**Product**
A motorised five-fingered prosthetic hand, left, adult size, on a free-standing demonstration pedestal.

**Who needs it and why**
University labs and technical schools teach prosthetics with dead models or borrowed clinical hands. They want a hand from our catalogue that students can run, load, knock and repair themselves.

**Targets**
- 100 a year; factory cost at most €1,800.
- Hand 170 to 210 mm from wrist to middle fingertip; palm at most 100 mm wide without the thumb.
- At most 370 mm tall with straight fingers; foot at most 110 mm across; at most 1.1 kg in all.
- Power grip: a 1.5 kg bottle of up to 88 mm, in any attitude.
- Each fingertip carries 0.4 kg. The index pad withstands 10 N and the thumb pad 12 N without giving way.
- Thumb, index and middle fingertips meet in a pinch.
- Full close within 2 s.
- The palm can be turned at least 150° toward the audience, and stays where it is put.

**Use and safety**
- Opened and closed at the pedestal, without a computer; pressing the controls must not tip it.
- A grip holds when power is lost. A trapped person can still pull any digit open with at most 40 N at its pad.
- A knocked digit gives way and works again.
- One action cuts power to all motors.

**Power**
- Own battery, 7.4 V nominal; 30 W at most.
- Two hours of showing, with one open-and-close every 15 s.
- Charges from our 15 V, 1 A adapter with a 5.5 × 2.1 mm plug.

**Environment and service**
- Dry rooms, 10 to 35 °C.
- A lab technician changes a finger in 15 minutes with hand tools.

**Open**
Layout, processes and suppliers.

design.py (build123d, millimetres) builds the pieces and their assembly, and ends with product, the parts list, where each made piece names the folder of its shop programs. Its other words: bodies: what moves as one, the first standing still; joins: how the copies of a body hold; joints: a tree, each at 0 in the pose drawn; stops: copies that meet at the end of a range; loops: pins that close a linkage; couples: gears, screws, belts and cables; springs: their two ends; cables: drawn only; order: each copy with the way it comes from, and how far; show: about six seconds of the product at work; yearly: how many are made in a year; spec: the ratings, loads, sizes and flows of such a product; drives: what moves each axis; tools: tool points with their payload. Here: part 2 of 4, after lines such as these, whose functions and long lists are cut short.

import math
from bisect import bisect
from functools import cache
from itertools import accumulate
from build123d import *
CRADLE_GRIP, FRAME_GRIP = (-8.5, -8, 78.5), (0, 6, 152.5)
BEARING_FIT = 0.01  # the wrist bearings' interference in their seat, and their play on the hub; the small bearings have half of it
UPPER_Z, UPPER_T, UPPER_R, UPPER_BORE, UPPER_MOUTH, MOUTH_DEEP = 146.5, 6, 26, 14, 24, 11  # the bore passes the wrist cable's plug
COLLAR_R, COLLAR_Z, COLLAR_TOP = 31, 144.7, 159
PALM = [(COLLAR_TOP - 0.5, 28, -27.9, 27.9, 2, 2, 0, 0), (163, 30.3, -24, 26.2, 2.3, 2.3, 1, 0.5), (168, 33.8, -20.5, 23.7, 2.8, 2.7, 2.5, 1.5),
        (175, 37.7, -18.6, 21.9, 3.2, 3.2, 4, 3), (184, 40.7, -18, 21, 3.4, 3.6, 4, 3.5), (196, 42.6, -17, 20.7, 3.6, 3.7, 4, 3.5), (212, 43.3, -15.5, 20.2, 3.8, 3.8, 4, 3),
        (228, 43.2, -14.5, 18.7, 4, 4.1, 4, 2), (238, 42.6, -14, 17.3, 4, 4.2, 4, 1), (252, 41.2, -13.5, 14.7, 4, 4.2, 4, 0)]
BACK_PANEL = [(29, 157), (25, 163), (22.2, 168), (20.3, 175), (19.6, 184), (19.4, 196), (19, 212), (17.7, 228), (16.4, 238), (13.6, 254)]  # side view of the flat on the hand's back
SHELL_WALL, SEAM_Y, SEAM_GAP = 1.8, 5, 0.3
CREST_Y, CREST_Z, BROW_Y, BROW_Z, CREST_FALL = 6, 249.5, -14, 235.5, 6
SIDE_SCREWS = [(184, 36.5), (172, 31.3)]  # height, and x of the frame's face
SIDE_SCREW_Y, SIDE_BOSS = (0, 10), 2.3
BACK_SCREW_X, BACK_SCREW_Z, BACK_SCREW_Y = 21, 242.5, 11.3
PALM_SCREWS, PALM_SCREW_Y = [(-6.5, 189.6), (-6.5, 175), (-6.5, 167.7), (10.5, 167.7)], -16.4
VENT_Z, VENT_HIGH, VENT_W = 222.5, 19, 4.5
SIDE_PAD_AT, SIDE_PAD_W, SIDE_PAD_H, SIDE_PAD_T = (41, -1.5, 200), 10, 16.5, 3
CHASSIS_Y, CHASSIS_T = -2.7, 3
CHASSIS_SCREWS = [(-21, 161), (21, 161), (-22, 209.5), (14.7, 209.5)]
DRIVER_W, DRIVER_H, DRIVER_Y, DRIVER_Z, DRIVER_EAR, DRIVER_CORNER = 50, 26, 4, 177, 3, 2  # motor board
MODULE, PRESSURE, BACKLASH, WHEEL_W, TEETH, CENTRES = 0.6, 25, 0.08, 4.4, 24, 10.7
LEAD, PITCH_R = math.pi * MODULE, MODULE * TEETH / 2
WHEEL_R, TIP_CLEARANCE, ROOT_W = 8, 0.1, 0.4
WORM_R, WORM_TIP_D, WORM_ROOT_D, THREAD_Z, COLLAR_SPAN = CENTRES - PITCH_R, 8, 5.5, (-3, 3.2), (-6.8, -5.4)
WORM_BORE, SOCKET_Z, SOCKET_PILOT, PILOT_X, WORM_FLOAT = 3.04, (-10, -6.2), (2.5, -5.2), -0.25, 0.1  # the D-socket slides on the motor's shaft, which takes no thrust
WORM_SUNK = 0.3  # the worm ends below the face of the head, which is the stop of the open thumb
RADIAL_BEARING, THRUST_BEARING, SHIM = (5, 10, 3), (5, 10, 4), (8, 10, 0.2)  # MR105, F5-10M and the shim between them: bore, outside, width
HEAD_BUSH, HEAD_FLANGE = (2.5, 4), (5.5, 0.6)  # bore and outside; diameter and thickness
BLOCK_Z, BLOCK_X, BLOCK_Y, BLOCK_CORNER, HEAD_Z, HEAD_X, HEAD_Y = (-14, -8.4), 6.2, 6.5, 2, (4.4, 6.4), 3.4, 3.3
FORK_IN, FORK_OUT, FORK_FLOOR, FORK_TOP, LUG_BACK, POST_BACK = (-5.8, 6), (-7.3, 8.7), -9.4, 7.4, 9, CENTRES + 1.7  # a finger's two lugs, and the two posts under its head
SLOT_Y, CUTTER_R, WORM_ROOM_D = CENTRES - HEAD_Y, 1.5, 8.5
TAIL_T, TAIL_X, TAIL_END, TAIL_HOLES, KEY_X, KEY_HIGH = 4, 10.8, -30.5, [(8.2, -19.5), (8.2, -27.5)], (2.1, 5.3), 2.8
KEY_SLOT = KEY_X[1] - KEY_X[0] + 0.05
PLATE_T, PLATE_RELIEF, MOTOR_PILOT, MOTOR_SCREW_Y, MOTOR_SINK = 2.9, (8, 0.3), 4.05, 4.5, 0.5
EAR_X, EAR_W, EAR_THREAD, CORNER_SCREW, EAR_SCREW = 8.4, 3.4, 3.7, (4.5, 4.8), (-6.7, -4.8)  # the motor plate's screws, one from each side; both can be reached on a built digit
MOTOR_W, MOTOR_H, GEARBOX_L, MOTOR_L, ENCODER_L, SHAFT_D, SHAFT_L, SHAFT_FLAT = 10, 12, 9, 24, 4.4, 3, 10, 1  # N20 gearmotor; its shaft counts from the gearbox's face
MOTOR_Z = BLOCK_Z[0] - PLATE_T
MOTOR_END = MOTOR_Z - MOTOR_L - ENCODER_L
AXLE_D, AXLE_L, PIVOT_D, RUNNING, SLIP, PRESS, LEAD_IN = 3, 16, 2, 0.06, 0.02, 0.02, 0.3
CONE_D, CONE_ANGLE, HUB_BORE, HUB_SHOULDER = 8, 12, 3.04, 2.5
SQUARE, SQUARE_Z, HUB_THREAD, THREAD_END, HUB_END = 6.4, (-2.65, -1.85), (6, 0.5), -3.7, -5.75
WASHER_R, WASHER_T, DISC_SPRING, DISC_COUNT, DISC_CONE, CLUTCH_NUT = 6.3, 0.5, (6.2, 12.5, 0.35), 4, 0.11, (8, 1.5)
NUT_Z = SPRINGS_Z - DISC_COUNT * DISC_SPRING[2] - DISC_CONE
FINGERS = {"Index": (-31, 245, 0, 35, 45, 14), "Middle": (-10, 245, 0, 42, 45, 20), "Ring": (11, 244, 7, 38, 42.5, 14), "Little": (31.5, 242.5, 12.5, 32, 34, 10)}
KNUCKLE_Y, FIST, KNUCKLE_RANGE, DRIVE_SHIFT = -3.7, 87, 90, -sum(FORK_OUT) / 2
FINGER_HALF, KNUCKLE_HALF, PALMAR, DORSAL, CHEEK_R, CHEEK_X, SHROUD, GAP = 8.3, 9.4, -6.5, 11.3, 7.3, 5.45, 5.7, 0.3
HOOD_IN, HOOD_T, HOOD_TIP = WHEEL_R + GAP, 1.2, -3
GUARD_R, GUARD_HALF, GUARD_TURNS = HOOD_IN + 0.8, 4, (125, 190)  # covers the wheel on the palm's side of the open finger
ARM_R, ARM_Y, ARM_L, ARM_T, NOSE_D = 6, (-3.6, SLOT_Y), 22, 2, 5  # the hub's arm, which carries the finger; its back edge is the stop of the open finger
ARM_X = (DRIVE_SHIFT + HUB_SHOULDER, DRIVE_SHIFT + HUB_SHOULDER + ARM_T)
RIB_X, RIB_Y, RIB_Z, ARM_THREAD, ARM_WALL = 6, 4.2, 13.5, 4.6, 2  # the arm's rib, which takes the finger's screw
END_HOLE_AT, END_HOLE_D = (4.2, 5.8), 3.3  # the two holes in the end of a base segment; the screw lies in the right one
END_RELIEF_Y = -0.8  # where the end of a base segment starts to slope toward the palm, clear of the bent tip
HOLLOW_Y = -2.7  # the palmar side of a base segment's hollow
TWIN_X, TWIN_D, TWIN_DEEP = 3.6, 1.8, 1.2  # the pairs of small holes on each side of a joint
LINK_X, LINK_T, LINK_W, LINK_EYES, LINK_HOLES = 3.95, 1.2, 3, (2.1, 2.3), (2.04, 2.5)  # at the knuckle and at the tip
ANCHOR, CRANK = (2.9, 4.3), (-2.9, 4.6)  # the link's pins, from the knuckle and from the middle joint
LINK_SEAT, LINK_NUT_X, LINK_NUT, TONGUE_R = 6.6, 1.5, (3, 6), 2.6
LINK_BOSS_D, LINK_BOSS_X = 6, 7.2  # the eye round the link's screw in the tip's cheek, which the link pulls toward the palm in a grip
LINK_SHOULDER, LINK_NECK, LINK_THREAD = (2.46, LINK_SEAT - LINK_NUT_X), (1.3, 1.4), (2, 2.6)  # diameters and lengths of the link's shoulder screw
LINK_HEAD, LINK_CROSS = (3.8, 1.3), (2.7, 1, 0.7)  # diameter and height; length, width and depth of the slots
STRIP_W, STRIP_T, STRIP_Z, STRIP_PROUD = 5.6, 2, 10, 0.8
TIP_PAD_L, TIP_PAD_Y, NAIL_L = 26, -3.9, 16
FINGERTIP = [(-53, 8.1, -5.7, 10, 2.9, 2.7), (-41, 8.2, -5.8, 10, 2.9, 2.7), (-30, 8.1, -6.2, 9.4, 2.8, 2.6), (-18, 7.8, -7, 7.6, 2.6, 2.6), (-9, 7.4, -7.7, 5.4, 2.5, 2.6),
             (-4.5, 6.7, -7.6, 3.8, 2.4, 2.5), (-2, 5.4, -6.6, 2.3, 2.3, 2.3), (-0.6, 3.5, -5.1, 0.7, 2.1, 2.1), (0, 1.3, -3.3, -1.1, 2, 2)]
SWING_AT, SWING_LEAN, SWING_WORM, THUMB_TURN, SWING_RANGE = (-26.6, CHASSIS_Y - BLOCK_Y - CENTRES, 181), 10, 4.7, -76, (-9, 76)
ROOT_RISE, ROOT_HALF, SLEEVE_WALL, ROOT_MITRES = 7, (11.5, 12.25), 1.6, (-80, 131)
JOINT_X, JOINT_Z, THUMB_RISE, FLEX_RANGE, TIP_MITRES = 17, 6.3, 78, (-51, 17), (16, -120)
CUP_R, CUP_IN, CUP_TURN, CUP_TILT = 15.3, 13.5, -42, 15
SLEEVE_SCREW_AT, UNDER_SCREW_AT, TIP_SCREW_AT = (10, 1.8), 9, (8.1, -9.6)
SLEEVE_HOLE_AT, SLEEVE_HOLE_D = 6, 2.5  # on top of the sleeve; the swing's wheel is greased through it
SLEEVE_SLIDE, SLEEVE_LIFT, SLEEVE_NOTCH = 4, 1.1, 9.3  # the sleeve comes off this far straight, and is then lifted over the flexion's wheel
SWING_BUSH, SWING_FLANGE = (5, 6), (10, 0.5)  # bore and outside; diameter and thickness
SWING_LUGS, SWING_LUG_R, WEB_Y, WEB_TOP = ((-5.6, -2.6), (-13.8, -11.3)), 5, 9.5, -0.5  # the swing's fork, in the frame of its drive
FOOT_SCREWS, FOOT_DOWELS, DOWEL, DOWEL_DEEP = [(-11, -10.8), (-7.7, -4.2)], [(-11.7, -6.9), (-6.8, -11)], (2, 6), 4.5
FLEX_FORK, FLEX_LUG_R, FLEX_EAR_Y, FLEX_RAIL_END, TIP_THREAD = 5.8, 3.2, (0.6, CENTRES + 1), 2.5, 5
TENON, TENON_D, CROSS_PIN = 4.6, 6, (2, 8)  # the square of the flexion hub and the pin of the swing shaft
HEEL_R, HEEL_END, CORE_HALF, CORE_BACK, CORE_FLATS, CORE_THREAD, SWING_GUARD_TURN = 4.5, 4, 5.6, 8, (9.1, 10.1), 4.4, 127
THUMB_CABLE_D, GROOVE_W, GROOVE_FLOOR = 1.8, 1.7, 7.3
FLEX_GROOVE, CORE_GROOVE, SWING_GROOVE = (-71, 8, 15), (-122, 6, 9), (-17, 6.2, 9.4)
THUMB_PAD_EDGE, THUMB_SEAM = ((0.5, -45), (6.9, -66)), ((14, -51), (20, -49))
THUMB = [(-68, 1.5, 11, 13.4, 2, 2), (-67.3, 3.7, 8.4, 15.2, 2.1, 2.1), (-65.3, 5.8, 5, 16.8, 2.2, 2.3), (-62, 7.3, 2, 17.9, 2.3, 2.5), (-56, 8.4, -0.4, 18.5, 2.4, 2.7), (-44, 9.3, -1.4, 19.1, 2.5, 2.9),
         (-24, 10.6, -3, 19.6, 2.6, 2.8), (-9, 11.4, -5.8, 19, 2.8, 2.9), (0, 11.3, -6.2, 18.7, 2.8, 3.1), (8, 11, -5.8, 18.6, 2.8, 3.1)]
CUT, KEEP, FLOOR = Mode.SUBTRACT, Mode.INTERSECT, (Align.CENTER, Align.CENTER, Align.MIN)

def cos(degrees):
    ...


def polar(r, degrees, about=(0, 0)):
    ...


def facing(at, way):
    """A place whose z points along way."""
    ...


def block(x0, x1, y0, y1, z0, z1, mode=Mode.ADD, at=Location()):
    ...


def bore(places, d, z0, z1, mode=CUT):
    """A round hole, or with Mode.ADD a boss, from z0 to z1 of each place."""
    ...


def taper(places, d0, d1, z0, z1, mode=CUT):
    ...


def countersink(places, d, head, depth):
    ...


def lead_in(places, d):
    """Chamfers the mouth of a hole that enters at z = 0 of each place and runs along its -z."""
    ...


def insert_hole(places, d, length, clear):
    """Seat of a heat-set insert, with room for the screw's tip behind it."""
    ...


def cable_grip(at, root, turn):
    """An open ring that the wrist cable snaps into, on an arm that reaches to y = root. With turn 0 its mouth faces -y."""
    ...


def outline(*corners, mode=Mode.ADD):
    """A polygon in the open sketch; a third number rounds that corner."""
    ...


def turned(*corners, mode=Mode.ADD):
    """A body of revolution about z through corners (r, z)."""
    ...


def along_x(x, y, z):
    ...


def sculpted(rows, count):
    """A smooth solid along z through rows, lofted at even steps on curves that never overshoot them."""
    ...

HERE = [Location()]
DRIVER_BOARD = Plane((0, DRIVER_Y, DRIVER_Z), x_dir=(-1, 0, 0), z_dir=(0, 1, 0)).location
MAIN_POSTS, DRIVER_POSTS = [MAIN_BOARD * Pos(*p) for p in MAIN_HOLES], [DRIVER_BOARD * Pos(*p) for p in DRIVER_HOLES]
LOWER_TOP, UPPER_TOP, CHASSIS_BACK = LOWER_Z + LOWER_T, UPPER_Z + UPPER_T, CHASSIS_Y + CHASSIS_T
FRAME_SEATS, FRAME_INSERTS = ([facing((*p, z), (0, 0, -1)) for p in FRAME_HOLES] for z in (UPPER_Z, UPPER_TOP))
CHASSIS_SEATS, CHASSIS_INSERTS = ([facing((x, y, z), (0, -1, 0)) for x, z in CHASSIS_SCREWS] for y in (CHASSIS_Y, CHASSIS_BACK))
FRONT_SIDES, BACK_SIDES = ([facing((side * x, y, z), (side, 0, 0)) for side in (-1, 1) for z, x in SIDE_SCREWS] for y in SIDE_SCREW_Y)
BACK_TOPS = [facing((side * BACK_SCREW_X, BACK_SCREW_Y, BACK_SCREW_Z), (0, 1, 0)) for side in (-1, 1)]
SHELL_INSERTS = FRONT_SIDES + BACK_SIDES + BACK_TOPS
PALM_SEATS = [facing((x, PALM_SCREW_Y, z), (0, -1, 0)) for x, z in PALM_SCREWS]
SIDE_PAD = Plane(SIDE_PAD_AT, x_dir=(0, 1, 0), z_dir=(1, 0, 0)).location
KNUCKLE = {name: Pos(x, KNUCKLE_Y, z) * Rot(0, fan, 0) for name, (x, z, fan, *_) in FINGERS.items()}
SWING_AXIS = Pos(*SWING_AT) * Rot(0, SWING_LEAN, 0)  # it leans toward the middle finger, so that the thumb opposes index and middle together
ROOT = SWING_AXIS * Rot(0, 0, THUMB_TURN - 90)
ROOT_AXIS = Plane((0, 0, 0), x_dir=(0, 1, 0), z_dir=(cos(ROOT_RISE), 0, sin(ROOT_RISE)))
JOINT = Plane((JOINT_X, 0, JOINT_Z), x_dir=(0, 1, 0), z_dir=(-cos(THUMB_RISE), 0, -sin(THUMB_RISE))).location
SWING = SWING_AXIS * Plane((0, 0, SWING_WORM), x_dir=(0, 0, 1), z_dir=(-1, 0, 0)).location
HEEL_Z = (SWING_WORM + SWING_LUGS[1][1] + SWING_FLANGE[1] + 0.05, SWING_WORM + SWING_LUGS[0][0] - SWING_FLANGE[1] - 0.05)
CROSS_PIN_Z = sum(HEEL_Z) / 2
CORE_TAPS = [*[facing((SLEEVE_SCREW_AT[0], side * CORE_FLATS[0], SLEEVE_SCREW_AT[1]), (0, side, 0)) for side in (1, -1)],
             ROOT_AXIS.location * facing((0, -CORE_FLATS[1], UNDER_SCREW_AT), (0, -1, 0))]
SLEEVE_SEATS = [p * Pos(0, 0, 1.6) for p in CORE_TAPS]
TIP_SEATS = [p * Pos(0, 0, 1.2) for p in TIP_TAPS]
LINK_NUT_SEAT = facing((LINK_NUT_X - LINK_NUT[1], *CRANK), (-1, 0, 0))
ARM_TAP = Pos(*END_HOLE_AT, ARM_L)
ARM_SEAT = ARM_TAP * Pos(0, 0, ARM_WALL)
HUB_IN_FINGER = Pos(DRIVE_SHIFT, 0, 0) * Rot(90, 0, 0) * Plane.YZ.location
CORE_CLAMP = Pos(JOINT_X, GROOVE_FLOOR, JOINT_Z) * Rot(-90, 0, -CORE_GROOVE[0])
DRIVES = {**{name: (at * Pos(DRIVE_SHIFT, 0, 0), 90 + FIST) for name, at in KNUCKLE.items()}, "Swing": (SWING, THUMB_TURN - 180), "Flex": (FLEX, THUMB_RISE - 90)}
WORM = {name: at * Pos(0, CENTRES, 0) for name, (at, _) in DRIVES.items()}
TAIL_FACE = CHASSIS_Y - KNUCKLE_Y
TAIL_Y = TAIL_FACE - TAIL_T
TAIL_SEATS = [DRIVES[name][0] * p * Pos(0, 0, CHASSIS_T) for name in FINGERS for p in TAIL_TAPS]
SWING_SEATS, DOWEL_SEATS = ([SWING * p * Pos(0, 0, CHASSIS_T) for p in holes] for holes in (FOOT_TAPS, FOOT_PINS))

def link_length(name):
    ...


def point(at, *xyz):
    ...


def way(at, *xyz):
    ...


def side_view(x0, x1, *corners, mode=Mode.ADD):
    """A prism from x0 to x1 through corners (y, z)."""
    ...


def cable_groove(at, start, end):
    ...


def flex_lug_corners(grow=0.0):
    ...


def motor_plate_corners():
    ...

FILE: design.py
def make_motor_plate():
    with BuildPart() as plate:
        with BuildSketch(Plane.XY.offset(-PLATE_T)):
            outline(*motor_plate_corners())
        extrude(amount=PLATE_T)
        bore(HERE, PLATE_RELIEF[0], -PLATE_RELIEF[1], 0)
        bore(HERE, MOTOR_PILOT, -PLATE_T, 0)
        lead_in([facing((0, 0, -PLATE_T), (0, 0, -1))], MOTOR_PILOT)
        countersink([Pos(0, side * MOTOR_SCREW_Y) for side in (1, -1)], 1.8, 2.9 + 2 * MOTOR_SINK, PLATE_T)
        bore([Pos(*CORNER_SCREW)], 1.6, -PLATE_T, 0)
        bore([Pos(*EAR_SCREW)], 1.8, -PLATE_T, 0)
    return plate.part


def worm_corners(stock=0.0):
    """Half section of the worm before its thread is cut, from the motor's end; stock is left on its journals for grinding."""
    low, top, tip, root = (RADIAL_BEARING[0] - BEARING_FIT / 2) / 2 + stock, (HEAD_BUSH[0] - RUNNING / 2) / 2 + stock, WORM_TIP_D / 2, WORM_ROOT_D / 2 - 0.05
    foot, neck, end = BLOCK_Z[0], HEAD_Z[0] - HEAD_FLANGE[1] - WORM_FLOAT, HEAD_Z[1] - WORM_SUNK
    return [(low - LEAD_IN, foot), (low, foot + LEAD_IN), (low, COLLAR_SPAN[0]), (tip, COLLAR_SPAN[0]), (tip, COLLAR_SPAN[1]), (root, COLLAR_SPAN[1]), (root, THREAD_Z[0]),
            (tip, THREAD_Z[0]), (tip, THREAD_Z[1]), (root, THREAD_Z[1]), (root, neck), (top, neck), (top, end - LEAD_IN), (top - LEAD_IN, end)]


def groove_width(r):
    return LEAD / 2 + 2 * (r - WORM_R) * math.tan(math.radians(PRESSURE))


def make_worm():
    corners, root, out = worm_corners(), WORM_ROOT_D / 2, WORM_TIP_D / 2 + 0.15
    with BuildSketch(Plane.XZ) as groove:
        outline((root, -groove_width(root) / 2), (out, -groove_width(out) / 2), (out, groove_width(out) / 2), (root, groove_width(root) / 2))
    one_turn = Solid.sweep(groove.sketch.face(), Wire([Edge.make_helix(LEAD, LEAD, WORM_R)]), is_frenet=True)
    with BuildPart() as thread:
        bore([Rot(0, 0, 30)], WORM_TIP_D, *THREAD_Z, Mode.ADD)
        for k in range(-3, 3):
            add(one_turn.moved(Pos(0, 0, k * LEAD)), mode=CUT)
    with BuildPart() as worm:
        turned((0, corners[0][1]), *corners[:7], (0, THREAD_Z[0]))
        turned((0, THREAD_Z[1]), *corners[9:], (0, corners[-1][1]))
        add(thread.part)
        bore(HERE, WORM_BORE, BLOCK_Z[0], SOCKET_Z[0])
        lead_in([facing((0, 0, BLOCK_Z[0]), (0, 0, -1))], WORM_BORE)
        with BuildSketch(Plane.XY.offset(SOCKET_Z[0])):
            Circle(WORM_BORE / 2)
            split(bisect_by=Plane.YZ.offset(SHAFT_FLAT + SLIP), keep=Keep.BOTTOM)
        extrude(amount=SOCKET_Z[1] - SOCKET_Z[0], mode=CUT)
        bore([Pos(PILOT_X, 0)], SOCKET_PILOT[0], SOCKET_Z[1], SOCKET_PILOT[1])  # room for the broach's chips
    return worm.part


def head_bush_corners():
    """Outside of the half section, from the end that enters the head."""
    r, (flange, thick), end = (HEAD_BUSH[1] + PRESS) / 2, HEAD_FLANGE, HEAD_Z[1] - HEAD_Z[0]
    return [(r - LEAD_IN, end), (r, end - LEAD_IN), (r, 0), (flange / 2, 0), (flange / 2, -thick)]


def make_head_bush():  # its flange takes the worm's thrust when a joint opens
    corners = head_bush_corners()
    with BuildPart() as bush:
        turned((HEAD_BUSH[0] / 2, corners[0][1]), *corners, (HEAD_BUSH[0] / 2, corners[-1][1]))
    return bush.part


def cone_r(z):
    return CONE_D / 2 + (z + WHEEL_W / 2) * math.tan(math.radians(CONE_ANGLE))


def rim_corners():
    """The wheel's rim, hollowed for the worm's core."""
    half = [(WHEEL_R, WHEEL_W / 2), (WHEEL_R, 1.1), (PITCH_R + MODULE, 0.3)]
    return [*half, *[(r, -z) for r, z in half[::-1]]]


def wheel_flank(z, side):
    """Root, foot, middle and top of one flank of the tooth gap on +x, at height z: what the worm's flank leaves as both roll."""
    def touched(reach):
        r, rise, slope = math.hypot(reach, z), LEAD / 2 / math.pi, math.tan(math.radians(PRESSURE))
        along = rise * math.asin(z / r) + side * (LEAD / 4 + BACKLASH / 2 - (r - WORM_R) * slope)
        meets = (reach - WORM_R) / (side * slope * reach / r + rise * z / r ** 2)
        return polar(math.hypot(meets, CENTRES - reach), math.degrees(math.atan2(meets, CENTRES - reach) - (meets - along) / PITCH_R))

    tip = math.sqrt(WORM_TIP_D ** 2 / 4 - z * z)
    top = next(tip - k / 100 for k in range(200) if math.hypot(*touched(tip - k / 100)) > WHEEL_R + 0.1)
    return [(CENTRES - tip - TIP_CLEARANCE, z * MODULE / WORM_TIP_D + side * ROOT_W / 2), *map(touched, (tip, (tip + top) / 2, top))]


def make_worm_wheel():
    with BuildPart() as gap:
        for z in (k * (WHEEL_W + 0.2) / 6 for k in range(-3, 4)):
            left, right = (wheel_flank(z, side) for side in (-1, 1))
            with BuildSketch(Plane.XY.offset(z)):
                with BuildLine():
                    ThreePointArc(*left[1:])
                    Polyline(left[3], (CENTRES, 0), right[3])
                    ThreePointArc(*right[:0:-1])
                    Polyline(right[1], right[0], *left[:2])
                make_face()
        loft()
    with BuildPart() as wheel:
        turned(*rim_corners(), *[(cone_r(z), z) for z in (-WHEEL_W / 2, WHEEL_W / 2)])
        with PolarLocations(0, TEETH, 180 / TEETH):
            add(gap.part, mode=CUT)
    return wheel.part


def cone_corners(stock=0.0):
    """Half section of a clutch's thread, square and cone, from the thread's end; stock is left on the cone for grinding."""
    r = HUB_THREAD[0] / 2
    return [(r - LEAD_IN, HUB_END), (r, HUB_END + LEAD_IN), (r, SQUARE_Z[0]), (CONE_D / 2 + stock, SQUARE_Z[0]), *[(cone_r(z) + stock, z) for z in (-WHEEL_W / 2, HUB_SHOULDER)]]


def stub_corners(d, end):
    return [(d / 2, HUB_SHOULDER), (d / 2, end - LEAD_IN), (d / 2 - LEAD_IN, end)]


# What follows the cone in each half section
HUBS = {"Finger hub": [(NOSE_D / 2, HUB_SHOULDER), (NOSE_D / 2, FORK_IN[1] - 0.05)], "Flexion hub": stub_corners(TENON_D, -HUB_END),
        "Swing shaft": stub_corners(SWING_BUSH[0] - RUNNING / 2, -SWING_LUGS[1][0])}


def flats(across, z0, z1):
    with BuildSketch(Plane.XY.offset(z0)) as waste:
        Circle(CONE_D)
        Rectangle(across, across, mode=CUT)
    extrude(waste.sketch, z1 - z0, mode=CUT)


def clutch_cone(stub):
    turned((0, HUB_END), *cone_corners(), *stub, (0, stub[-1][1]))
    flats(SQUARE - SLIP, *SQUARE_Z)


def finger_arm():
    """The arm and its rib, as they lie in the finger."""
    with BuildPart() as arm:
        bore([along_x(0, 0, 0)], 2 * ARM_R, *ARM_X, Mode.ADD)
        side_view(*ARM_X, polar(ARM_R, -17), (ARM_Y[1], HEAD_Z[0]), (ARM_Y[1], ARM_L), (ARM_Y[0], ARM_L, 0.8), (ARM_Y[0], 0))
        block(ARM_X[1], RIB_X, RIB_Y, ARM_Y[1], RIB_Z, ARM_L)
    return arm.part


def make_finger_hub():  # the finger's only bearing
    with BuildPart() as hub:
        clutch_cone(HUBS["Finger hub"])
        add(finger_arm().moved(HUB_IN_FINGER.inverse()))
        bore(HERE, HUB_BORE, *FORK_IN)
        lead_in([facing((0, 0, HUB_END), (0, 0, -1))], HUB_BORE)
        bore([HUB_IN_FINGER.inverse() * ARM_TAP], 1.6, -ARM_THREAD, 0)
    return hub.part


def make_flexion_hub():
    with BuildPart() as hub:
        clutch_cone(HUBS["Flexion hub"])
        flats(TENON + PRESS, HUB_SHOULDER, -HUB_END)
        bore(HERE, HUB_BORE, HUB_END, -HUB_END)
        lead_in([facing((0, 0, HUB_END), (0, 0, -1))], HUB_BORE)
    return hub.part


def make_swing_shaft():
    with BuildPart() as shaft:
        clutch_cone(HUBS["Swing shaft"])
        bore([facing((0, 0, SWING_WORM - CROSS_PIN_Z), (0, 1, 0))], CROSS_PIN[0], -CONE_D, CONE_D)
    return shaft.part


def make_clutch_washer():
    with BuildPart() as washer:
        with BuildSketch():
            Circle(WASHER_R)
            Rectangle(SQUARE, SQUARE, mode=CUT)
        extrude(amount=WASHER_T)
    return washer.part


# ======== Fingers

def twin_holes(y, z, way, at=Location()):
    bore([at * facing((side * TWIN_X, y, z), way) for side in (-1, 1)], TWIN_D, -TWIN_DEEP, 2)


def finger_base(name):
    length, strip = FINGERS[name][3], FINGERS[name][5]
    end, step = length - SHROUD - GAP, HOOD_IN + HOOD_T + 0.5
    rows = [(-9, KNUCKLE_HALF, PALMAR, DORSAL, 6, 4.5), (6, KNUCKLE_HALF, PALMAR, DORSAL + 0.1, 6, 4.5), (20, FINGER_HALF, PALMAR, DORSAL + 0.1, 3.2, 2.7),
            (length + 6, FINGER_HALF - 0.1, PALMAR + 0.1, DORSAL - 0.3, 3.2, 2.6)]
    with BuildPart() as base:
        add(sculpted(rows, 14))
        # Side view: round cheeks at the knuckle, a square end with a relief toward the palm
        with BuildSketch(Plane.YZ):
            Circle(CHEEK_R)
            outline((-8, 0), (CHEEK_R, 0), (CHEEK_R, step, 1.5), (13, step + 1), (13, end), (END_RELIEF_Y, end), (-8, end - 5))
            outline((-8, -8), (PALMAR + 1.7, -8), (PALMAR + 1.7, 3.4), (-8, 3.4), mode=CUT)
        extrude(amount=10, both=True, mode=KEEP)
        # Fork over the wheel and its hood, and over the housing's lugs; the cheeks shut the axle and the link's pin in
        with BuildSketch(Plane.YZ):
            Circle(step + 0.4)
            outline((-12, -12), (-4.6, -12), (-4.6, 12), (-12, 12), mode=CUT)
            outline((0, 0), (14, 0), (14, step), (0, step))
        extrude(amount=CHEEK_X, both=True, mode=CUT)
        with BuildSketch(Plane.YZ):
            outline((-12, -12), (14, -12), (14, FORK_TOP + 0.5), (0.9, FORK_TOP + 0.5), (-2.3, 3.4), (-12, 3.4))
        extrude(amount=AXLE_L / 2 + GAP, both=True, mode=CUT)
        for r, half in ((GUARD_R, GUARD_HALF), (CHEEK_R + 0.2, DRIVE_SHIFT + FORK_IN[1] - GAP)):
            with BuildSketch(Plane.YZ.offset(-half)):
                Circle(r)
                outline((0, 0), *[polar(15, turn) for turn in GUARD_TURNS], mode=KEEP)
            extrude(amount=2 * half)
        for r, half in ((HOOD_IN, WHEEL_W / 2 - DRIVE_SHIFT + GAP), (WASHER_R + GAP, CHEEK_X)):
            bore([along_x(0, 0, 0)], 2 * r, -half, half)
        bore([along_x(DRIVE_SHIFT, 0, 0)], CLUTCH_NUT[0] / cos(30) + 2 * GAP, FORK_IN[0] - GAP, 0)
        # Tongue of the middle joint, with its rib
        with BuildSketch(Plane.YZ.offset(GAP - CHEEK_X)):
            with Locations((0, length)):
                Circle(TONGUE_R)
            outline((-1.2, end - 1), (4.8, end - 1), (4.8, end + 1), (2.3, length + 1), (-1.2, length))
        extrude(amount=CHEEK_X - GAP + LINK_X - GAP)
        with BuildSketch(Plane.YZ):
            outline((2, end - 1), (8, end - 1), (8, end + 2.5, 2), (2, length + 1.4))
        extrude(amount=2.3, both=True)
        # Hollow, socket of the hub's arm, and the lane of the link
        with BuildSketch(Plane.XY.offset(step - 2)):
            outline((-CHEEK_X, HOLLOW_Y, 2.5), (0, HOLLOW_Y, 1), (0, 9, 1), (-CHEEK_X, 9, 3))
        extrude(amount=end - step, mode=CUT)
        block(*ARM_X, *ARM_Y, 0, ARM_L, CUT)
        block(ARM_X[1], RIB_X + GAP, RIB_Y - GAP, ARM_Y[1] + GAP, HOOD_IN - 1, ARM_L, CUT)
        lane_bend = end - 6
        side_view(ARM_X[1], CHEEK_X, (-2.9, 5), (6.4, 5), (3, lane_bend), (1, length), (-9, length), (-9, length - 15), (-2.9, 0.6 * (length - 14)), mode=CUT)
        block(ARM_X[1], CHEEK_X, 0, RIB_Y, RIB_Z, min(ARM_L, lane_bend), CUT)  # the lane opens into the rib's room
        bore([Pos(side * END_HOLE_AT[0], END_HOLE_AT[1]) for side in (-1, 1)], END_HOLE_D, ARM_L + ARM_WALL, length)
        bore([ARM_SEAT], 1.9, -ARM_WALL, 0)
        with BuildSketch(Plane.XZ.offset(-PALMAR + STRIP_PROUD - STRIP_T)):
            with Locations((0, STRIP_Z + strip / 2)):
                RectangleRounded(STRIP_W + 0.2, strip + 0.2, 0.9)
        extrude(amount=3, mode=CUT)
        twin_holes(PALMAR, STRIP_Z - 2, (0, -1, 0))
        twin_holes(-5, end - 2.7, (0, -3, 4))
        bore([along_x(0, 0, length)], PIVOT_D, -10, 10)
    return base.part


def make_index_base():
    return finger_base("Index")


def make_middle_base():
    return finger_base("Middle")


def make_ring_base():
    return finger_base("Ring")


def make_little_base():
    return finger_base("Little")


@cache
def fingertip():
    return sculpted(FINGERTIP, 30)


def pad_key(grow, mode):
    block(-2 - grow, 2 + grow, TIP_PAD_Y - 0.5, TIP_PAD_Y + 1 + grow, -TIP_PAD_L + 4 - grow, -7 + grow, mode)


def make_finger_tip(length=FINGERS["Index"][4]):
    tip = Pos(0, 0, length)
    with BuildPart() as finger:
        add(fingertip())
        block(-10, 10, -10, TIP_PAD_Y, -TIP_PAD_L, 1, CUT)
        pad_key(0.1, CUT)
        with BuildSketch(Plane.YZ):
            outline((6.5, -NAIL_L), (8.6, -NAIL_L - 6), (8.6, -1), (2.7, -1))  # the nail
        extrude(amount=10, both=True, mode=CUT)
    with BuildPart() as distal:
        add(finger.part.moved(tip))
        with BuildSketch(Plane.YZ):
            outline((-9, -20), (12, -20), (12, -SHROUD), (-SHROUD, -SHROUD, SHROUD - 0.1), (-SHROUD, 0), (-9, 6))
        extrude(amount=10, both=True, mode=CUT)
        with BuildSketch(Plane.XZ):
            outline((-8.5, -SHROUD, 3.8), (8.5, -SHROUD, 3.8), (8.5, length + 1), (-8.5, length + 1))  # the shoulders
        extrude(amount=12, both=True, mode=KEEP)
        bore([along_x(0, *CRANK)], LINK_BOSS_D, CHEEK_X, LINK_BOSS_X, Mode.ADD)
        # Room for the tongue, its rib and the link
        with BuildSketch(Plane.YZ.offset(-CHEEK_X)):
            Circle(TONGUE_R + GAP)
            outline((-9, -7), (5.2, -7), (5.2, -4.5), (2.6, 1.1), (0, 2.1), (-9, 2.1))
        extrude(amount=2 * CHEEK_X, mode=CUT)
        with BuildSketch(Plane.YZ):
            outline((0, -7), (8.4, -7), (8.4, -3.1), (2.2, 1.8), (0, 1.8))
        extrude(amount=2.6, both=True, mode=CUT)
        with BuildSketch(Plane.YZ.offset(LINK_X - GAP)):
            outline((-9, 0), (0, 0), (0, CRANK[1] + LINK_EYES[1] + 0.5, 2), (-9, CRANK[1] + LINK_EYES[1] + 0.5))
        extrude(amount=CHEEK_X - LINK_X + GAP, mode=CUT)
        bore([Pos(0, 3, 0)], 4.6, 0, length - 22)
        bore([along_x(0, 0, 0)], PIVOT_D + RUNNING, -10, 10)
        bore([along_x(0, *CRANK)], LINK_HOLES[1], 0, 10)
        bore([LINK_NUT_SEAT], LINK_NUT[0] - 2 * PRESS, -LINK_NUT[1] - 0.5, 0)
        bore([LINK_NUT_SEAT], LINK_HEAD[0] + 0.4, 0, 5)
        block(-CHEEK_X, LINK_NUT_X - LINK_NUT[1], -9, -1, 0, CRANK[1] + 1.4, CUT)  # the nut's recess opens into the tongue's room
        twin_holes(-6, 9, (0, -1, 0))
        bore([along_x(0, *CRANK)], LINK_HEAD[0] + 0.4, LINK_SEAT - 0.1, 10)
    return distal.part


def make_ring_tip():
    return make_finger_tip(FINGERS["Ring"][4])


def make_little_tip():
    return make_finger_tip(FINGERS["Little"][4])


def make_tip_pad():
    with BuildPart() as pad:
        add(fingertip())
        block(-10, 10, -10, TIP_PAD_Y, -TIP_PAD_L + 0.1, 1, KEEP)
        pad_key(0, Mode.ADD)
    return pad.part


def make_strip_pad(length=FINGERS["Index"][5]):
    with BuildPart() as pad:
        with BuildSketch():
            RectangleRounded(STRIP_W, length, 0.8)
        extrude(amount=STRIP_T)
    return pad.part


def make_long_strip_pad():
    return make_strip_pad(FINGERS["Middle"][5])


def make_short_strip_pad():
    return make_strip_pad(FINGERS["Little"][5])


def finger_link(name):
    length, half = link_length(name), LINK_W / 2
    with BuildPart() as link:
        with BuildSketch():
            outline((0, -half), (3.5, -half - 0.7, 4), (length - 4.5, 1 - half, 4), (length, -half), (length, half), (length - 4.5, 1 + half, 4), (3.5, half - 0.7, 4), (0, half))
            for x, eye, hole in zip((0, length), LINK_EYES, LINK_HOLES):
                with Locations((x, 0)):
                    Circle(eye)
                    Circle(hole / 2, mode=CUT)
        extrude(amount=LINK_T)
    return link.part


def make_index_link():
    return finger_link("Index")


def make_middle_link():
    return finger_link("Middle")


def make_ring_link():
    return finger_link("Ring")


def make_little_link():
    return finger_link("Little")


def link_screw_corners():
    """Half section from the point, without the thread's neck. The shoulder butts on the sleeve nut, so that the link stays free."""
    (shank, shoulder), (head, high) = LINK_SHOULDER, LINK_HEAD
    r, end = LINK_THREAD[0] / 2, -shoulder - LINK_NECK[1] - LINK_THREAD[1]
    return [(r - 0.25, end), (r, end + 0.25), (r, -shoulder), (shank / 2, -shoulder), (shank / 2, 0), (head / 2, 0), (head / 2, high - 0.25), (head / 2 - 0.25, high)]


def make_link_screw():
    corners, neck, shoulder = link_screw_corners(), LINK_NECK[0] / 2, -LINK_SHOULDER[1]
    with BuildPart() as screw:
        turned((0, corners[0][1]), *corners, (0, LINK_HEAD[1]))
        turned((neck, shoulder), (2, shoulder), (2, shoulder - LINK_NECK[1]), (neck, shoulder - LINK_NECK[1]), mode=CUT)
        with BuildSketch(Plane.XY.offset(LINK_HEAD[1])):
            for turn in (0, 90):
                SlotOverall(*LINK_CROSS[:2], rotation=turn)
        extrude(amount=-LINK_CROSS[2], mode=CUT)
    return screw.part


# ======== Thumb

def root_tube(grow, s0, s1, mode=Mode.ADD):
    with BuildSketch(ROOT_AXIS.offset(s0)) as oval:
        Ellipse(ROOT_HALF[0] + grow, ROOT_HALF[1] + grow)
    extrude(oval.sketch, s1 - s0, mode=mode)


def make_thumb_sleeve():
    apex, (side, under) = (JOINT_X - 0.25, JOINT_Z - 0.2), (flat + 0.1 for flat in CORE_FLATS)
    axis, joint, wheel = ROOT_AXIS.location, JOINT * along_x(0, 0, 0), WHEEL_W / 2 + GAP
    with BuildPart() as sleeve:
        root_tube(0, 0, 30)
        with BuildSketch(ROOT_AXIS):
            Ellipse(ROOT_HALF[0] - SLEEVE_WALL, ROOT_HALF[1] - SLEEVE_WALL)
            for half, high in ((wheel, 11.2), (FLEX_FORK + 0.2, 9.2), (side, 5.3)):  # lanes of the flexion's wheel, fork and cable
                Rectangle(2 * half, 2 * high)
            outline((-side, -under), (side, -under), (side, 15), (-side, 15), mode=KEEP)
        extrude(amount=30, mode=CUT)
        with BuildSketch(Plane.XZ):
            lip = polar(16.3, ROOT_MITRES[0], apex)
            outline(apex, polar(30, ROOT_MITRES[1], apex), (-15, 28), polar(-30, ROOT_RISE, lip), (*lip, 2))
        extrude(amount=15, both=True, mode=KEEP)
        bore([axis * facing((0, 0, SLEEVE_HOLE_AT), (0, 1, 0))], SLEEVE_HOLE_D, 0, 15)
        # Room for the swing's housing, guard and clutch
        block(-6, HEAD_Z[1] + GAP, -14, -4, HEEL_Z[0], SWING_WORM + HEAD_X + 0.8, CUT)
        block(-6, SWING_LUG_R + GAP, -14, 0, -14, HEEL_Z[0], CUT)
        bore(HERE, 2 * (SWING_LUG_R + GAP), -14, 0)
        for r, top in ((GUARD_R, 0), (WHEEL_R, WHEEL_W / 2), (WASHER_R, -NUT_Z)):
            bore(HERE, 2 * (r + GAP), 0, SWING_WORM + top + GAP)
        bore(HERE, CLUTCH_NUT[0] / cos(30) + 2 * GAP, 0, SWING_WORM - HUB_END + 0.1)
        # Room for the flexion's wheel, head and lugs, for the lower boss, and for the cable
        block(NUT_Z - GAP, wheel, 0, 15, SLEEVE_NOTCH, 30, CUT, axis)
        block(-HEAD_X - 0.2, HEAD_X + 0.2, -under - 0.6, 0, UNDER_SCREW_AT + 3, 30, CUT, axis)
        block(-wheel, SWING_LUG_R + 0.4, -15, 0, 0, UNDER_SCREW_AT - SLEEVE_SLIDE / 2, CUT, axis)
        bore([joint], 2 * (FLEX_LUG_R + GAP), -GROOVE_FLOOR - GAP, GROOVE_FLOOR + GAP)
        bore([joint], AXLE_D + 2 * GAP, -14, side)
        bore(SLEEVE_SEATS, 2.3, -3, 0)
        bore(SLEEVE_SEATS, 4.4, 0, 3)
    return sleeve.part


def flex_stop(z):
    """(x, z) on the face of the core that the open thumb's housing meets."""
    opened = JOINT * Rot(-FLEX_RANGE[0], 0, 0)
    at, along = point(opened, 0, 0, HEAD_Z[1]), way(opened, 0, 1, 0)
    return (at.X + (z - at.Z) * along.X / along.Z, z)


def thumb_core_body():
    joint, (low, high), boss = (JOINT_X, JOINT_Z), HEEL_Z, [SLEEVE_SCREW_AT[1] + side * 2.2 for side in (-1, 1)]
    under = [CORE_TAPS[2].position + ROOT_AXIS.z_dir * side * (SLEEVE_SLIDE / 2 - 0.1) for side in (-1, 1)]
    front, stop = SLEEVE_SCREW_AT[0] + 2.2, point((ROOT * Rot(0, 0, SWING_RANGE[0])).inverse() * SWING, 0, SLOT_Y, HEAD_Z[1]).X
    with BuildPart() as core:
        with BuildSketch(Plane.XZ):
            outline((-HEEL_R, low), flex_stop(low), flex_stop(high), (-HEEL_R, high))
        extrude(amount=CORE_HALF, both=True)
        with BuildSketch(Plane.XY.offset(low)):
            Circle(HEEL_R)
            outline(polar(HEEL_R, -100), (HEEL_END, -CORE_HALF), (25, -CORE_HALF), (25, CORE_HALF), (HEEL_END, CORE_HALF), polar(HEEL_R, 100))
        extrude(amount=10, mode=KEEP)
        # The cheek that holds the flexion hub
        with BuildSketch(Plane.XZ.offset(-CORE_HALF)):
            outline((CORE_BACK, high), flex_stop(high), polar(HEEL_R, -76, joint), polar(HEEL_R, 128, joint), (CORE_BACK, boss[1]))
            with Locations(joint):
                Circle(HEEL_R)
        extrude(amount=CORE_HALF - HUB_SHOULDER)
        # Three bosses for the sleeve. The front one also holds the thumb's cable, and the rear one is the swing's outer stop
        turn, *reach = CORE_GROOVE
        near, far = (polar(1.9, turn + 90, polar(r, turn, joint)) for r in reach)
        with BuildSketch(Plane.XZ.offset(-CORE_FLATS[0])):
            outline((CORE_BACK, boss[1]), (CORE_BACK, boss[0]), far, near, (front, boss[1]))
        extrude(amount=CORE_FLATS[0] - HUB_SHOULDER)
        with BuildSketch(Plane.XZ.offset(CORE_HALF)):
            outline((stop, -2.5), (front, -2.5), (front, boss[1]), (CORE_BACK, boss[1]), (stop, SWING_WORM + SWING_LUGS[0][1]))
            with Locations(joint):
                Circle(WASHER_R + 0.2, mode=CUT)
        extrude(amount=CORE_FLATS[0] - CORE_HALF)
        with BuildSketch(Plane.XZ):
            outline(*[(p.X, p.Z) for p in under], *[(p.X, low) for p in under[::-1]])
        extrude(amount=2.2, both=True)
        with BuildSketch(Plane.XZ.offset(-CORE_HALF)):  # the cable's way to the end of the swing's shaft
            outline((HEEL_END + 1.5, low), (UNDER_SCREW_AT + 1, low + 3, 3), (UNDER_SCREW_AT + 4.5, low))
        extrude(amount=1.6, mode=CUT)
    return core.part


def make_thumb_core():
    with BuildPart() as core:
        add(thumb_core_body())
        bore(HERE, SWING_BUSH[0], *HEEL_Z)
        lead_in([Pos(0, 0, HEEL_Z[1])], SWING_BUSH[0])
        bore([facing((0, 0, CROSS_PIN_Z), (0, 1, 0))], CROSS_PIN[0], -6, 6)
        block(JOINT_X - TENON / 2, JOINT_X + TENON / 2, 0, CORE_HALF, JOINT_Z - TENON / 2, JOINT_Z + TENON / 2, CUT)
        cable_groove(CORE_CLAMP, *CORE_GROOVE[1:])
        bore(CORE_TAPS, 2, -CORE_THREAD, 0)
        bore(CORE_TAPS, 1.6, -CORE_THREAD - 1, 0)
    return core.part

def make_swing_guard():  # covers the swing's wheel on the palm's side
    with BuildPart() as guard:
        for turn, high in ((99, WHEEL_W), (60, WHEEL_W / 2)):  # inside the sleeve it is a low arm
            with BuildSketch(Plane.XY.offset(SWING_WORM - WHEEL_W / 2)):
                Circle(GUARD_R + 0.1)
                outline((0, 0), polar(30, turn), polar(30, SWING_GUARD_TURN), mode=KEEP)
            extrude(amount=high)
        block(0, CORE_BACK, HUB_SHOULDER + 1, CORE_FLATS[0] - 0.2, 0, SWING_WORM)  # its foot, which is glued to the core's back
        bore(HERE, 2 * HOOD_IN, 0, 2 * SWING_WORM)
    return guard.part


@cache
def thumb_skin():
    return sculpted(THUMB, 32)


def thumb_pad_side(mode, short=0.0):
    (y0, z0), (y1, z1) = THUMB_PAD_EDGE
    with BuildSketch(Plane.YZ) as side:
        outline((y0, z0 - short), (y1 + (y1 - y0) / 4, z1 + (z1 - z0) / 4), (-8, z1 + (z1 - z0) / 4), (-8, z0 - short))
    extrude(side.sketch, 15, both=True, mode=mode)


def make_thumb_tip():
    c, end, rails = CENTRES, MOTOR_END - 0.6, FLEX_EAR_Y[1] + SLIP
    with BuildPart() as seam:  # at the root of the nail
        side_view(-15, 15, *THUMB_SEAM, *[(y, z + SEAM_GAP) for y, z in THUMB_SEAM[::-1]])
        add(thumb_skin().moved(Pos(0, -0.5, 0)), mode=CUT)
    with BuildPart() as tip:
        add(thumb_skin())
        add(seam.part, mode=CUT)
        thumb_pad_side(CUT)
        with BuildSketch(Plane.YZ):
            apex = (0.25, -0.25)
            outline(apex, polar(30, TIP_MITRES[0], apex), (30, 20), (-20, 20), polar(25, TIP_MITRES[1], apex))
            outline((17.9, -52), (21, -51.6), (21, -66), (16.9, -66))  # the nail
        extrude(amount=15, both=True, mode=CUT)
        # Pockets for the drive and its lead
        with BuildSketch(Plane((0, c, MOTOR_Z - 0.3))):
            RectangleRounded(2 * BLOCK_X + 0.4, 2 * BLOCK_Y + 0.4, BLOCK_CORNER + 0.2)
            outline((-BLOCK_X - 0.2, -BLOCK_Y - 0.2), (BLOCK_X + 0.2, -BLOCK_Y - 0.2), (BLOCK_X + 0.2, 0), (-BLOCK_X - 0.2, 0))
        extrude(amount=25, mode=CUT)
        with BuildSketch(Plane((0, c - GAP, end))):
            RectangleRounded(MOTOR_W + 4 * GAP, MOTOR_H + 4 * GAP, 1)
        extrude(amount=-end, mode=CUT)
        block(-EAR_X - GAP, 0, c - BLOCK_Y - GAP, rails, MOTOR_Z - 2, BLOCK_Z[0], CUT)
        # The back of this pocket bears on the housing's two rails, which take the grip's force with the two screws
        side_view(-EAR_X - 0.1, EAR_X + 0.1, *flex_lug_corners(GAP)[:3], (rails, BLOCK_Z[0]), (rails, 9), (-FLEX_LUG_R - GAP, 9), mode=CUT)
        for r, half in ((WHEEL_R, WHEEL_W / 2), (WASHER_R, FLEX_FORK), (AXLE_D / 2, AXLE_L - GROOVE_FLOOR)):
            bore([along_x(0, 0, 0)], 2 * (r + 0.4), -half - GAP, half + GAP)
        side_view(0, GROOVE_FLOOR + THUMB_CABLE_D + 0.1, (-1.9, 3), (-1.9, 0), (3.4, BLOCK_Z[0]), (6, -26), (10, -26), (6.2, BLOCK_Z[0]), (6.2, 3), mode=CUT)
        side_view(0, MOTOR_W / 2 + THUMB_CABLE_D + 0.6, (6, BLOCK_Z[0]), (6, end), (10, end), (10, BLOCK_Z[0]), mode=CUT)
        bore(TIP_SEATS, 2.3, -2, 0)
        bore(TIP_SEATS, 4.4, 0, 4)
    return tip.part


def make_thumb_pad():
    with BuildPart() as pad:
        add(thumb_skin())
        thumb_pad_side(KEEP)
    return pad.part


# ======== Palm

@cache
def palm(wall=0.0):
    """The palm's skin, or with wall the room inside it."""
    rows = []
    for k, (z, half, y0, y1, *rest) in enumerate(PALM):
        a, b = PALM[max(k - 1, 0)], PALM[min(k + 1, len(PALM) - 1)]
        thick = [wall * math.hypot(1, (b[i] - a[i]) / (b[0] - a[0])) for i in (1, 2, 3)]
        rows.append((z, half - thick[0], y0 + thick[1], y1 - thick[2], *rest))
    with BuildSketch(Plane.YZ) as above:
        lean = (CREST_Z - BROW_Z) / (CREST_Y - BROW_Y)
        outline((BROW_Y - 20, BROW_Z - 20 * lean - wall * 1.2), (CREST_Y - wall * 0.55, CREST_Z - wall), (40, CREST_Z - wall), (40, 280), (BROW_Y - 20, 280))
    with BuildSketch(Plane.YZ) as behind:
        with BuildLine():
            panel = Spline(*[(y - wall, z - wall / 3) for y, z in BACK_PANEL])
            Polyline(panel @ 0, (40, COLLAR_Z), (40, 260), panel @ 1)
        make_face()
    with BuildPart() as body:
        add(sculpted(rows, 20))
        extrude(behind.sketch, 60, both=True, mode=CUT)
        block(-50, 50, -50, 50, COLLAR_Z, COLLAR_TOP + GAP - wall / 4, CUT)  # the shells end above the collar, and come off sideways
        extrude(above.sketch, 60, both=True, mode=CUT)
        add(extrude(above.sketch, 60, both=True, mode=Mode.PRIVATE).rotate(Axis((3, 0, CREST_Z), (0, 1, 0)), CREST_FALL), mode=CUT)
    return body.part


def finger_room(aside=GAP):
    """Cuts what the fingers sweep."""
    r, back = CHEEK_R + 0.4, SEAM_Y - KNUCKLE_Y
    for at in KNUCKLE.values():
        with BuildSketch(Plane(at * Plane.YZ.location)) as side:
            outline((back, -r, r), (back, 25), (-30, 25), (-30, -r))
        extrude(side.sketch, KNUCKLE_HALF + aside, both=True, mode=CUT)
        bore([at * along_x(0, 0, 0)], 2 * (GUARD_R + GAP), -GUARD_HALF - GAP, GUARD_HALF + GAP)


def drive_room(at, top, clear=0.4):
    """Cuts the room of a finger's drive, up to top."""
    back, ear = CENTRES + BLOCK_Y + clear, CENTRES - BLOCK_Y
    with BuildSketch(Plane(at * Pos(0, 0, MOTOR_Z - clear))) as plan:
        outline((-BLOCK_X - clear, TAIL_Y - clear), (BLOCK_X + clear, TAIL_Y - clear), (BLOCK_X + clear, back, 2), (-BLOCK_X - clear, back, 2))
    extrude(plan.sketch, top - MOTOR_Z + clear, mode=CUT)
    with BuildSketch(Plane(at * Pos(0, 0, MOTOR_Z - 2))) as plan:
        outline((-EAR_X - clear, ear - clear), (0, ear - clear), (0, CENTRES + 5.5), (-EAR_X - clear, ear + EAR_W + clear))
    extrude(plan.sketch, top - MOTOR_Z + 2, mode=CUT)
    block(-MOTOR_W / 2 - clear, MOTOR_W / 2 + clear, 2, CENTRES + MOTOR_H / 2 + clear, MOTOR_END - 2, MOTOR_Z, CUT, at)
    block(FORK_OUT[0] - clear, FORK_OUT[1] + clear, TAIL_Y - clear, LUG_BACK + clear, BLOCK_Z[0] - clear, HOOD_IN, CUT, at)
    block(0, TAIL_X + clear, TAIL_Y - clear, TAIL_FACE + clear, TAIL_END - clear, top, CUT, at)


def shell_holes(places):
    bore(places, 2.3, -1, SIDE_BOSS)
    bore(places, 4.6, SIDE_BOSS, 9)


@cache
def thumb_sweep():
    """What the thumb's sleeve sweeps, with its clearance."""
    grow, start = 0.6, THUMB_TURN - 90 + SWING_RANGE[0]
    high = ROOT_HALF[1] + grow
    with BuildPart() as sleeve:
        root_tube(grow, 0, 30)
        bore(SLEEVE_SEATS[:1], 5, 0, 2, Mode.ADD)
    with BuildPart() as swept:
        with BuildSketch(Plane.XZ):
            outline((0, -high / cos(ROOT_RISE) + 0.05), polar(30, ROOT_RISE, (0, -high / cos(ROOT_RISE) + 0.05)), polar(30, ROOT_RISE, (0, high / cos(ROOT_RISE) - 0.05)), (0, high / cos(ROOT_RISE) - 0.05))
        revolve(axis=Axis.Z, revolution_arc=SWING_RANGE[1] - SWING_RANGE[0])
    at = SWING_AXIS * Rot(0, 0, start)
    return [swept.part.moved(at), sleeve.part.moved(at), sleeve.part.moved(at * Rot(0, 0, SWING_RANGE[1] - SWING_RANGE[0]))]


def side_pad_outline(grow):
    w, h = SIDE_PAD_W / 2 + grow, SIDE_PAD_H / 2 + grow
    outline((-w + 3, -h), (w - 3, -h), (w, -h + 3), (w, h - 3), (w - 3, h), (-w + 3, h), (-w, h - 3), (-w, -h + 3))


def make_palm_shell():
    cup, seam = Pos(*SWING_AT) * Rot(0, 0, CUP_TURN) * Rot(90 - CUP_TILT, 0, 0), SEAM_Y - SEAM_GAP / 2
    post = CHASSIS_Y - PALM_SCREW_Y
    with BuildPart() as hollow:
        add(palm(SHELL_WALL))
        block(-50, 50, -20, CHASSIS_Y - 5.2, BROW_Z - 5, 260, CUT)  # ledge under the fingers
        bore(PALM_SEATS, 7.4, -post, 8, CUT)
        bore(FRONT_SIDES, 6.4, 2, 9, CUT)
        taper(FRONT_SIDES, 4.6, 6.4, 0, 2)
        block(-SIDE_PAD_W / 2 - 1, SIDE_PAD_W / 2 + 1, -SIDE_PAD_H / 2 - 1.5, SIDE_PAD_H / 2 + 1.5, -1.3, 5, CUT, SIDE_PAD)
    with BuildPart() as socket:
        with Locations(cup):
            Sphere(CUP_R, arc_size2=0, align=None)
        fillet(socket.edges().filter_by(GeomType.CIRCLE).sort_by(SortBy.LENGTH)[-1], 0.7)
    with BuildPart() as shell:
        add(palm())
        add(socket.part)
        add(hollow.part, mode=CUT)
        block(-60, 60, seam, 40, 140, 270, CUT)
        block(-25, 25, CHASSIS_Y - 5.2, 40, BROW_Z - 3, 270, CUT)
        finger_room()
        with Locations(cup):
            Sphere(CUP_IN, mode=CUT)
        for swept in thumb_sweep():
            add(swept, mode=CUT)
        for name in FINGERS:
            drive_room(DRIVES[name][0], 20, GAP)
            twin_holes(-CHEEK_R, -CHEEK_R - 0.4, (0, 0, 1), KNUCKLE[name])
        # Room for the swing drive
        block(-MOTOR_W / 2 - GAP, MOTOR_W / 2 + GAP, -MOTOR_H / 2 - GAP, 10, MOTOR_END - 2, MOTOR_Z, CUT, WORM["Swing"])
        block(-EAR_X - GAP, BLOCK_X + GAP, -BLOCK_Y - GAP, 10, MOTOR_Z - GAP, BLOCK_Z[1] + 2, CUT, WORM["Swing"])
        block(-BLOCK_X, WHEEL_W, -BLOCK_Y - 1.3, 0, -CUP_IN + GAP, 0, CUT, WORM["Swing"])
        block(-EAR_X - GAP, 0, -BLOCK_Y - GAP, 10, MOTOR_Z - 1.9, MOTOR_Z, CUT, WORM["Swing"])
        block(SWING_LUGS[1][0] - 1.5, 0, -BLOCK_Y - 2, 0, -11, 0, CUT, WORM["Swing"])
        block(SWING_LUGS[1][0] - THUMB_CABLE_D - GAP, 0, 2, WEB_Y + 3, -6, 2.4, CUT, SWING)
        bore([ROOT * along_x(*point(SLEEVE_SEATS[1], 0, 0, 1))], 11.2, -4, 6)  # passes the head of the sleeve's rear screw
        bore(PALM_SEATS, 2.3, -post, 0)
        bore(PALM_SEATS, 5.8, 0, 12)
        shell_holes(FRONT_SIDES)
        for side in (-1, 1):
            block(side * 38, side * 50, SEAM_Y - VENT_W, SEAM_Y, VENT_Z - VENT_HIGH / 2, VENT_Z + VENT_HIGH / 2, CUT)
        with BuildSketch(Plane(SIDE_PAD)):
            side_pad_outline(0.1)
        extrude(amount=5, mode=CUT)
    return shell.part


def make_back_shell():
    seam, r = SEAM_Y + SEAM_GAP / 2, CHEEK_R + 0.4
    rear, top, left, right = CENTRES + WORM_TIP_D / 2 + 0.4, HOOD_IN + HOOD_T, -BLOCK_X - 0.4, BLOCK_X + 0.4
    with BuildPart() as hollow:
        add(palm(SHELL_WALL))
        bore(BACK_SIDES, 6.4, 0, 9, CUT)
        bore(BACK_TOPS, 6.4, 0, 9, CUT)
    with BuildPart() as hood:  # over each knuckle's worm and wheel
        with BuildSketch(Plane.YZ.offset(left - HOOD_T)):
            outline((r, 0), (rear + 1.3, 0), (rear + 1.3, top, 3), (r, top))
        extrude(amount=right - left + 2 * HOOD_T)
        block(GAP - CHEEK_X - DRIVE_SHIFT, WHEEL_W / 2, HOOD_TIP, r + 1, HOOD_IN, top)
    with BuildPart() as shell:
        add(palm())
        add(hollow.part, mode=CUT)
        block(-60, 60, -40, seam, 140, 270, CUT)
        for name in FINGERS:
            at = DRIVES[name][0]
            add(hood.part.moved(at))
            block(left, right, 0, rear, BLOCK_Z[1], HOOD_IN, CUT, at)
            block(left - HOOD_T - GAP, 0, 0, LUG_BACK + GAP, -GAP, HOOD_IN, CUT, at)
            drive_room(at, BLOCK_Z[1] + 2, GAP)
        shell_holes(BACK_SIDES + BACK_TOPS)
    return shell.part


def make_side_pad():
    with BuildPart() as pad:
        for z, grow in ((0, 0), (SIDE_PAD_T - 1.2, -0.05), (SIDE_PAD_T, -1.2)):
            with BuildSketch(Plane.XY.offset(z)):
                side_pad_outline(grow)
        loft(ruled=True)
    return pad.part


def make_palm_frame():
    (z_high, x_high), (z_low, x_low) = SIDE_SCREWS
    half = [(24.5, UPPER_TOP), (24.5, 159.5), (26.2, 163), (x_low, z_low - 1), (x_low, z_low + 7), (x_high, z_low + 7), (x_high, z_high + 4), (27, z_high + 14), (27, 255)]
    with BuildPart() as webs:  # fill the gaps between the knuckles
        add(palm())
        block(-24.7, 24.7, CHASSIS_Y - TAIL_T - GAP, SEAM_Y - GAP, BROW_Z - 2.5, 260, KEEP)
    with BuildPart() as frame:
        with BuildSketch(Plane.XZ.offset(-BACK_SCREW_Y)):
            outline(*half, *[(-x, z) for x, z in half[::-1]])
        extrude(amount=BACK_SCREW_Y - CHASSIS_BACK)
        bore(FRONT_SIDES + BACK_SIDES, 6, -6, 0, Mode.ADD)
        with BuildSketch(Plane.XY.offset(UPPER_TOP)):
            Circle(UPPER_R - 1)
            outline((-30, -30), (30, -30), (30, CHASSIS_BACK), (-30, CHASSIS_BACK), mode=CUT)
        extrude(amount=5)
        turned((UPPER_R - 1, UPPER_TOP), (35, UPPER_TOP), (35, 165), (UPPER_R + 3, 165), (UPPER_R - 1, 160), mode=CUT)
        block(-45, 45, -5, 30, CREST_Z - SHELL_WALL - 0.4, 260, CUT)
        block(-45, 45, -5, 30, -SHELL_WALL - 0.4, 20, CUT, Pos(3, 0, CREST_Z) * Rot(0, CREST_FALL, 0))
        block(-45, 45, -5, SEAM_Y + 1.5, BACK_SCREW_Z - 1, 260, CUT)
        add(webs.part)
        block(-26.5, 26.5, CHASSIS_Y - 1, CHASSIS_BACK, UPPER_TOP, 200, CUT)
        block(-45, 45, CHASSIS_Y - 1, CHASSIS_Y + 0.1, UPPER_TOP, 200, CUT)
        # Bay of the motor board, windows and cable ways
        with BuildSketch(Plane(DRIVER_BOARD)):
            w, h = DRIVER_W / 2 + 0.5, DRIVER_H / 2
            bay = [(w - DRIVER_CORNER - 0.8, -h - 0.5), (w, DRIVER_CORNER - h - 0.2), (w, 2.5), (w + 4, 6), (w + 4, h + 1), (w + 12, h + 8), (w + 12, h + 16)]
            outline(*bay, *[(-x, y) for x, y in bay[::-1]])
        extrude(amount=10, mode=CUT)
        with BuildSketch(Plane(DRIVER_BOARD)):
            RectangleRounded(20, 12, 4)
        extrude(amount=-5, mode=CUT)
        block(-16.3, 16.3, -1, 13, UPPER_TOP, UPPER_TOP + 6, CUT)
        with BuildSketch(Plane.XZ.offset(1)):
            outline((-17, UPPER_TOP + 5), (17, UPPER_TOP + 5), (17, 161, 2), (-17, 161, 2))
        extrude(amount=-14, mode=CUT)
        block(-17, 17, DRIVER_Y, 13, UPPER_TOP + 5, DRIVER_Z, CUT)
        cable_grip(FRAME_GRIP, 14, 90)
        bore(SWING_SEATS, 6.2, 0, 12)
        for name in FINGERS:
            drive_room(DRIVES[name][0], 20)
            block(-BLOCK_X - 1.9, BLOCK_X + 1.9, 6, 18, -GAP, 20, CUT, DRIVES[name][0])
            with BuildSketch(Plane(DRIVES[name][0] * Plane.XZ.offset(-2).location)):  # the way to the finger's two screws
                outline((0, TAIL_END + 0.4), (TAIL_X, TAIL_END + 0.4, 2.5), (TAIL_X, MOTOR_Z, 2.5), (0, MOTOR_Z))
            extrude(amount=-14, mode=CUT)
        block(0, 20, -5, 20, MOTOR_END - 2, 0, CUT, DRIVES["Little"][0])
        finger_room(2.2)
        insert_hole(SHELL_INSERTS + DRIVER_POSTS[2:], 2, 3, 1)
        insert_hole(DRIVER_POSTS[:2], 2, 3, 0.7)
        insert_hole(CHASSIS_INSERTS + FRAME_INSERTS, 2.5, 4, 1.5)
    return frame.part


def chassis_holes():
    """Places (x, z) of the chassis's plain holes, by diameter: for the swing housing's dowels, and for the screws of fingers and swing."""
    return {d: [(p.position.X, p.position.Z) for p in places] for d, places in ((DOWEL[0] - PRESS, DOWEL_SEATS), (2.7, TAIL_SEATS), (3.2, SWING_SEATS))}


def on_chassis(name, x, z):
    at = point(DRIVES[name][0], x, 0, z)
    return (at.X, at.Z)


def key_slots():
    """Mouth and end of each finger's slot."""
    return [[on_chassis(name, sum(KEY_X) / 2, z) for z in (BLOCK_Z[0], TAIL_END)] for name in FINGERS]


def chassis_blank():
    top, foot = BLOCK_Z[0] - CUTTER_R - GAP, UPPER_TOP + 2.5
    crest = [on_chassis(name, x, top) for name, x in (("Little", TAIL_X + 0.5), ("Little", -BLOCK_X), ("Ring", -BLOCK_X), ("Middle", BLOCK_X), ("Index", -HEAD_X))]
    with BuildPart() as blank:
        with BuildSketch():
            outline((16.5, foot, 1), (25, foot, 1), (25, 195, 5), (*on_chassis("Little", TAIL_X + 0.5, TAIL_END - 3), 5), *crest, (crest[-1][0], 209, 5), (-29, 198, 5), (-29, 175.2, 2), (-26.2, 175.2),
                    (-25, foot, 1), (-16.5, foot, 1), (-16.5, 163.5, 3), (16.5, 163.5, 3))
            outline((-15, 195, 3), (-5, 195, 3), (-5, 208, 3), (-15, 208, 3), mode=CUT)
            outline((-1, 173, 3), (19, 173, 3), (19, 202, 3), (-1, 202, 3), mode=CUT)
        extrude(amount=CHASSIS_T)
    return blank.part


def make_chassis():
    with BuildPart() as chassis:
        add(chassis_blank())
        with BuildSketch():
            for mouth, end in key_slots():
                SlotCenterPoint(mouth, end, KEY_SLOT)
        extrude(amount=CHASSIS_T, mode=CUT)
        for d, spots in {2: PALM_SCREWS, **chassis_holes()}.items():
            bore([Pos(*p) for p in spots], d, 0, CHASSIS_T)
        countersink([Pos(*p, CHASSIS_T) for p in CHASSIS_SCREWS], 2.7, 5.6, CHASSIS_T)
    return chassis.part


# ======== Bought parts

def shank(d, length):
    return [(0, -length), (0.38 * d, -length), (d / 2, 0.12 * d - length)]


def cross_recess(d, top):
    for turn in (0, 90):
        with BuildSketch(Plane.XZ.rotated((0, 0, turn))) as blade:
            outline((-0.55 * d, top), (-0.2 * d, top - 0.5 * d), (0.2 * d, top - 0.5 * d), (0.55 * d, top))
        extrude(blade.sketch, 0.12 * d, both=True, mode=CUT)


def hex_socket(across, top, depth):
    with BuildSketch(Plane.XY.offset(top)) as key:
        RegularPolygon(across / 2, 6, major_radius=False)
    extrude(key.sketch, -depth, mode=CUT)


def make_pan_screw(d, length):
    head, high = {2: (4, 1.6), 3: (5.6, 2.4)}[d]
    with BuildPart() as screw:
        turned(*shank(d, length), (d / 2, 0), (head / 2, 0), (head / 2, 0.45 * high), (0.42 * head, 0.8 * high), (0.29 * head, high), (0, high))
        cross_recess(d, high)
    return screw.part
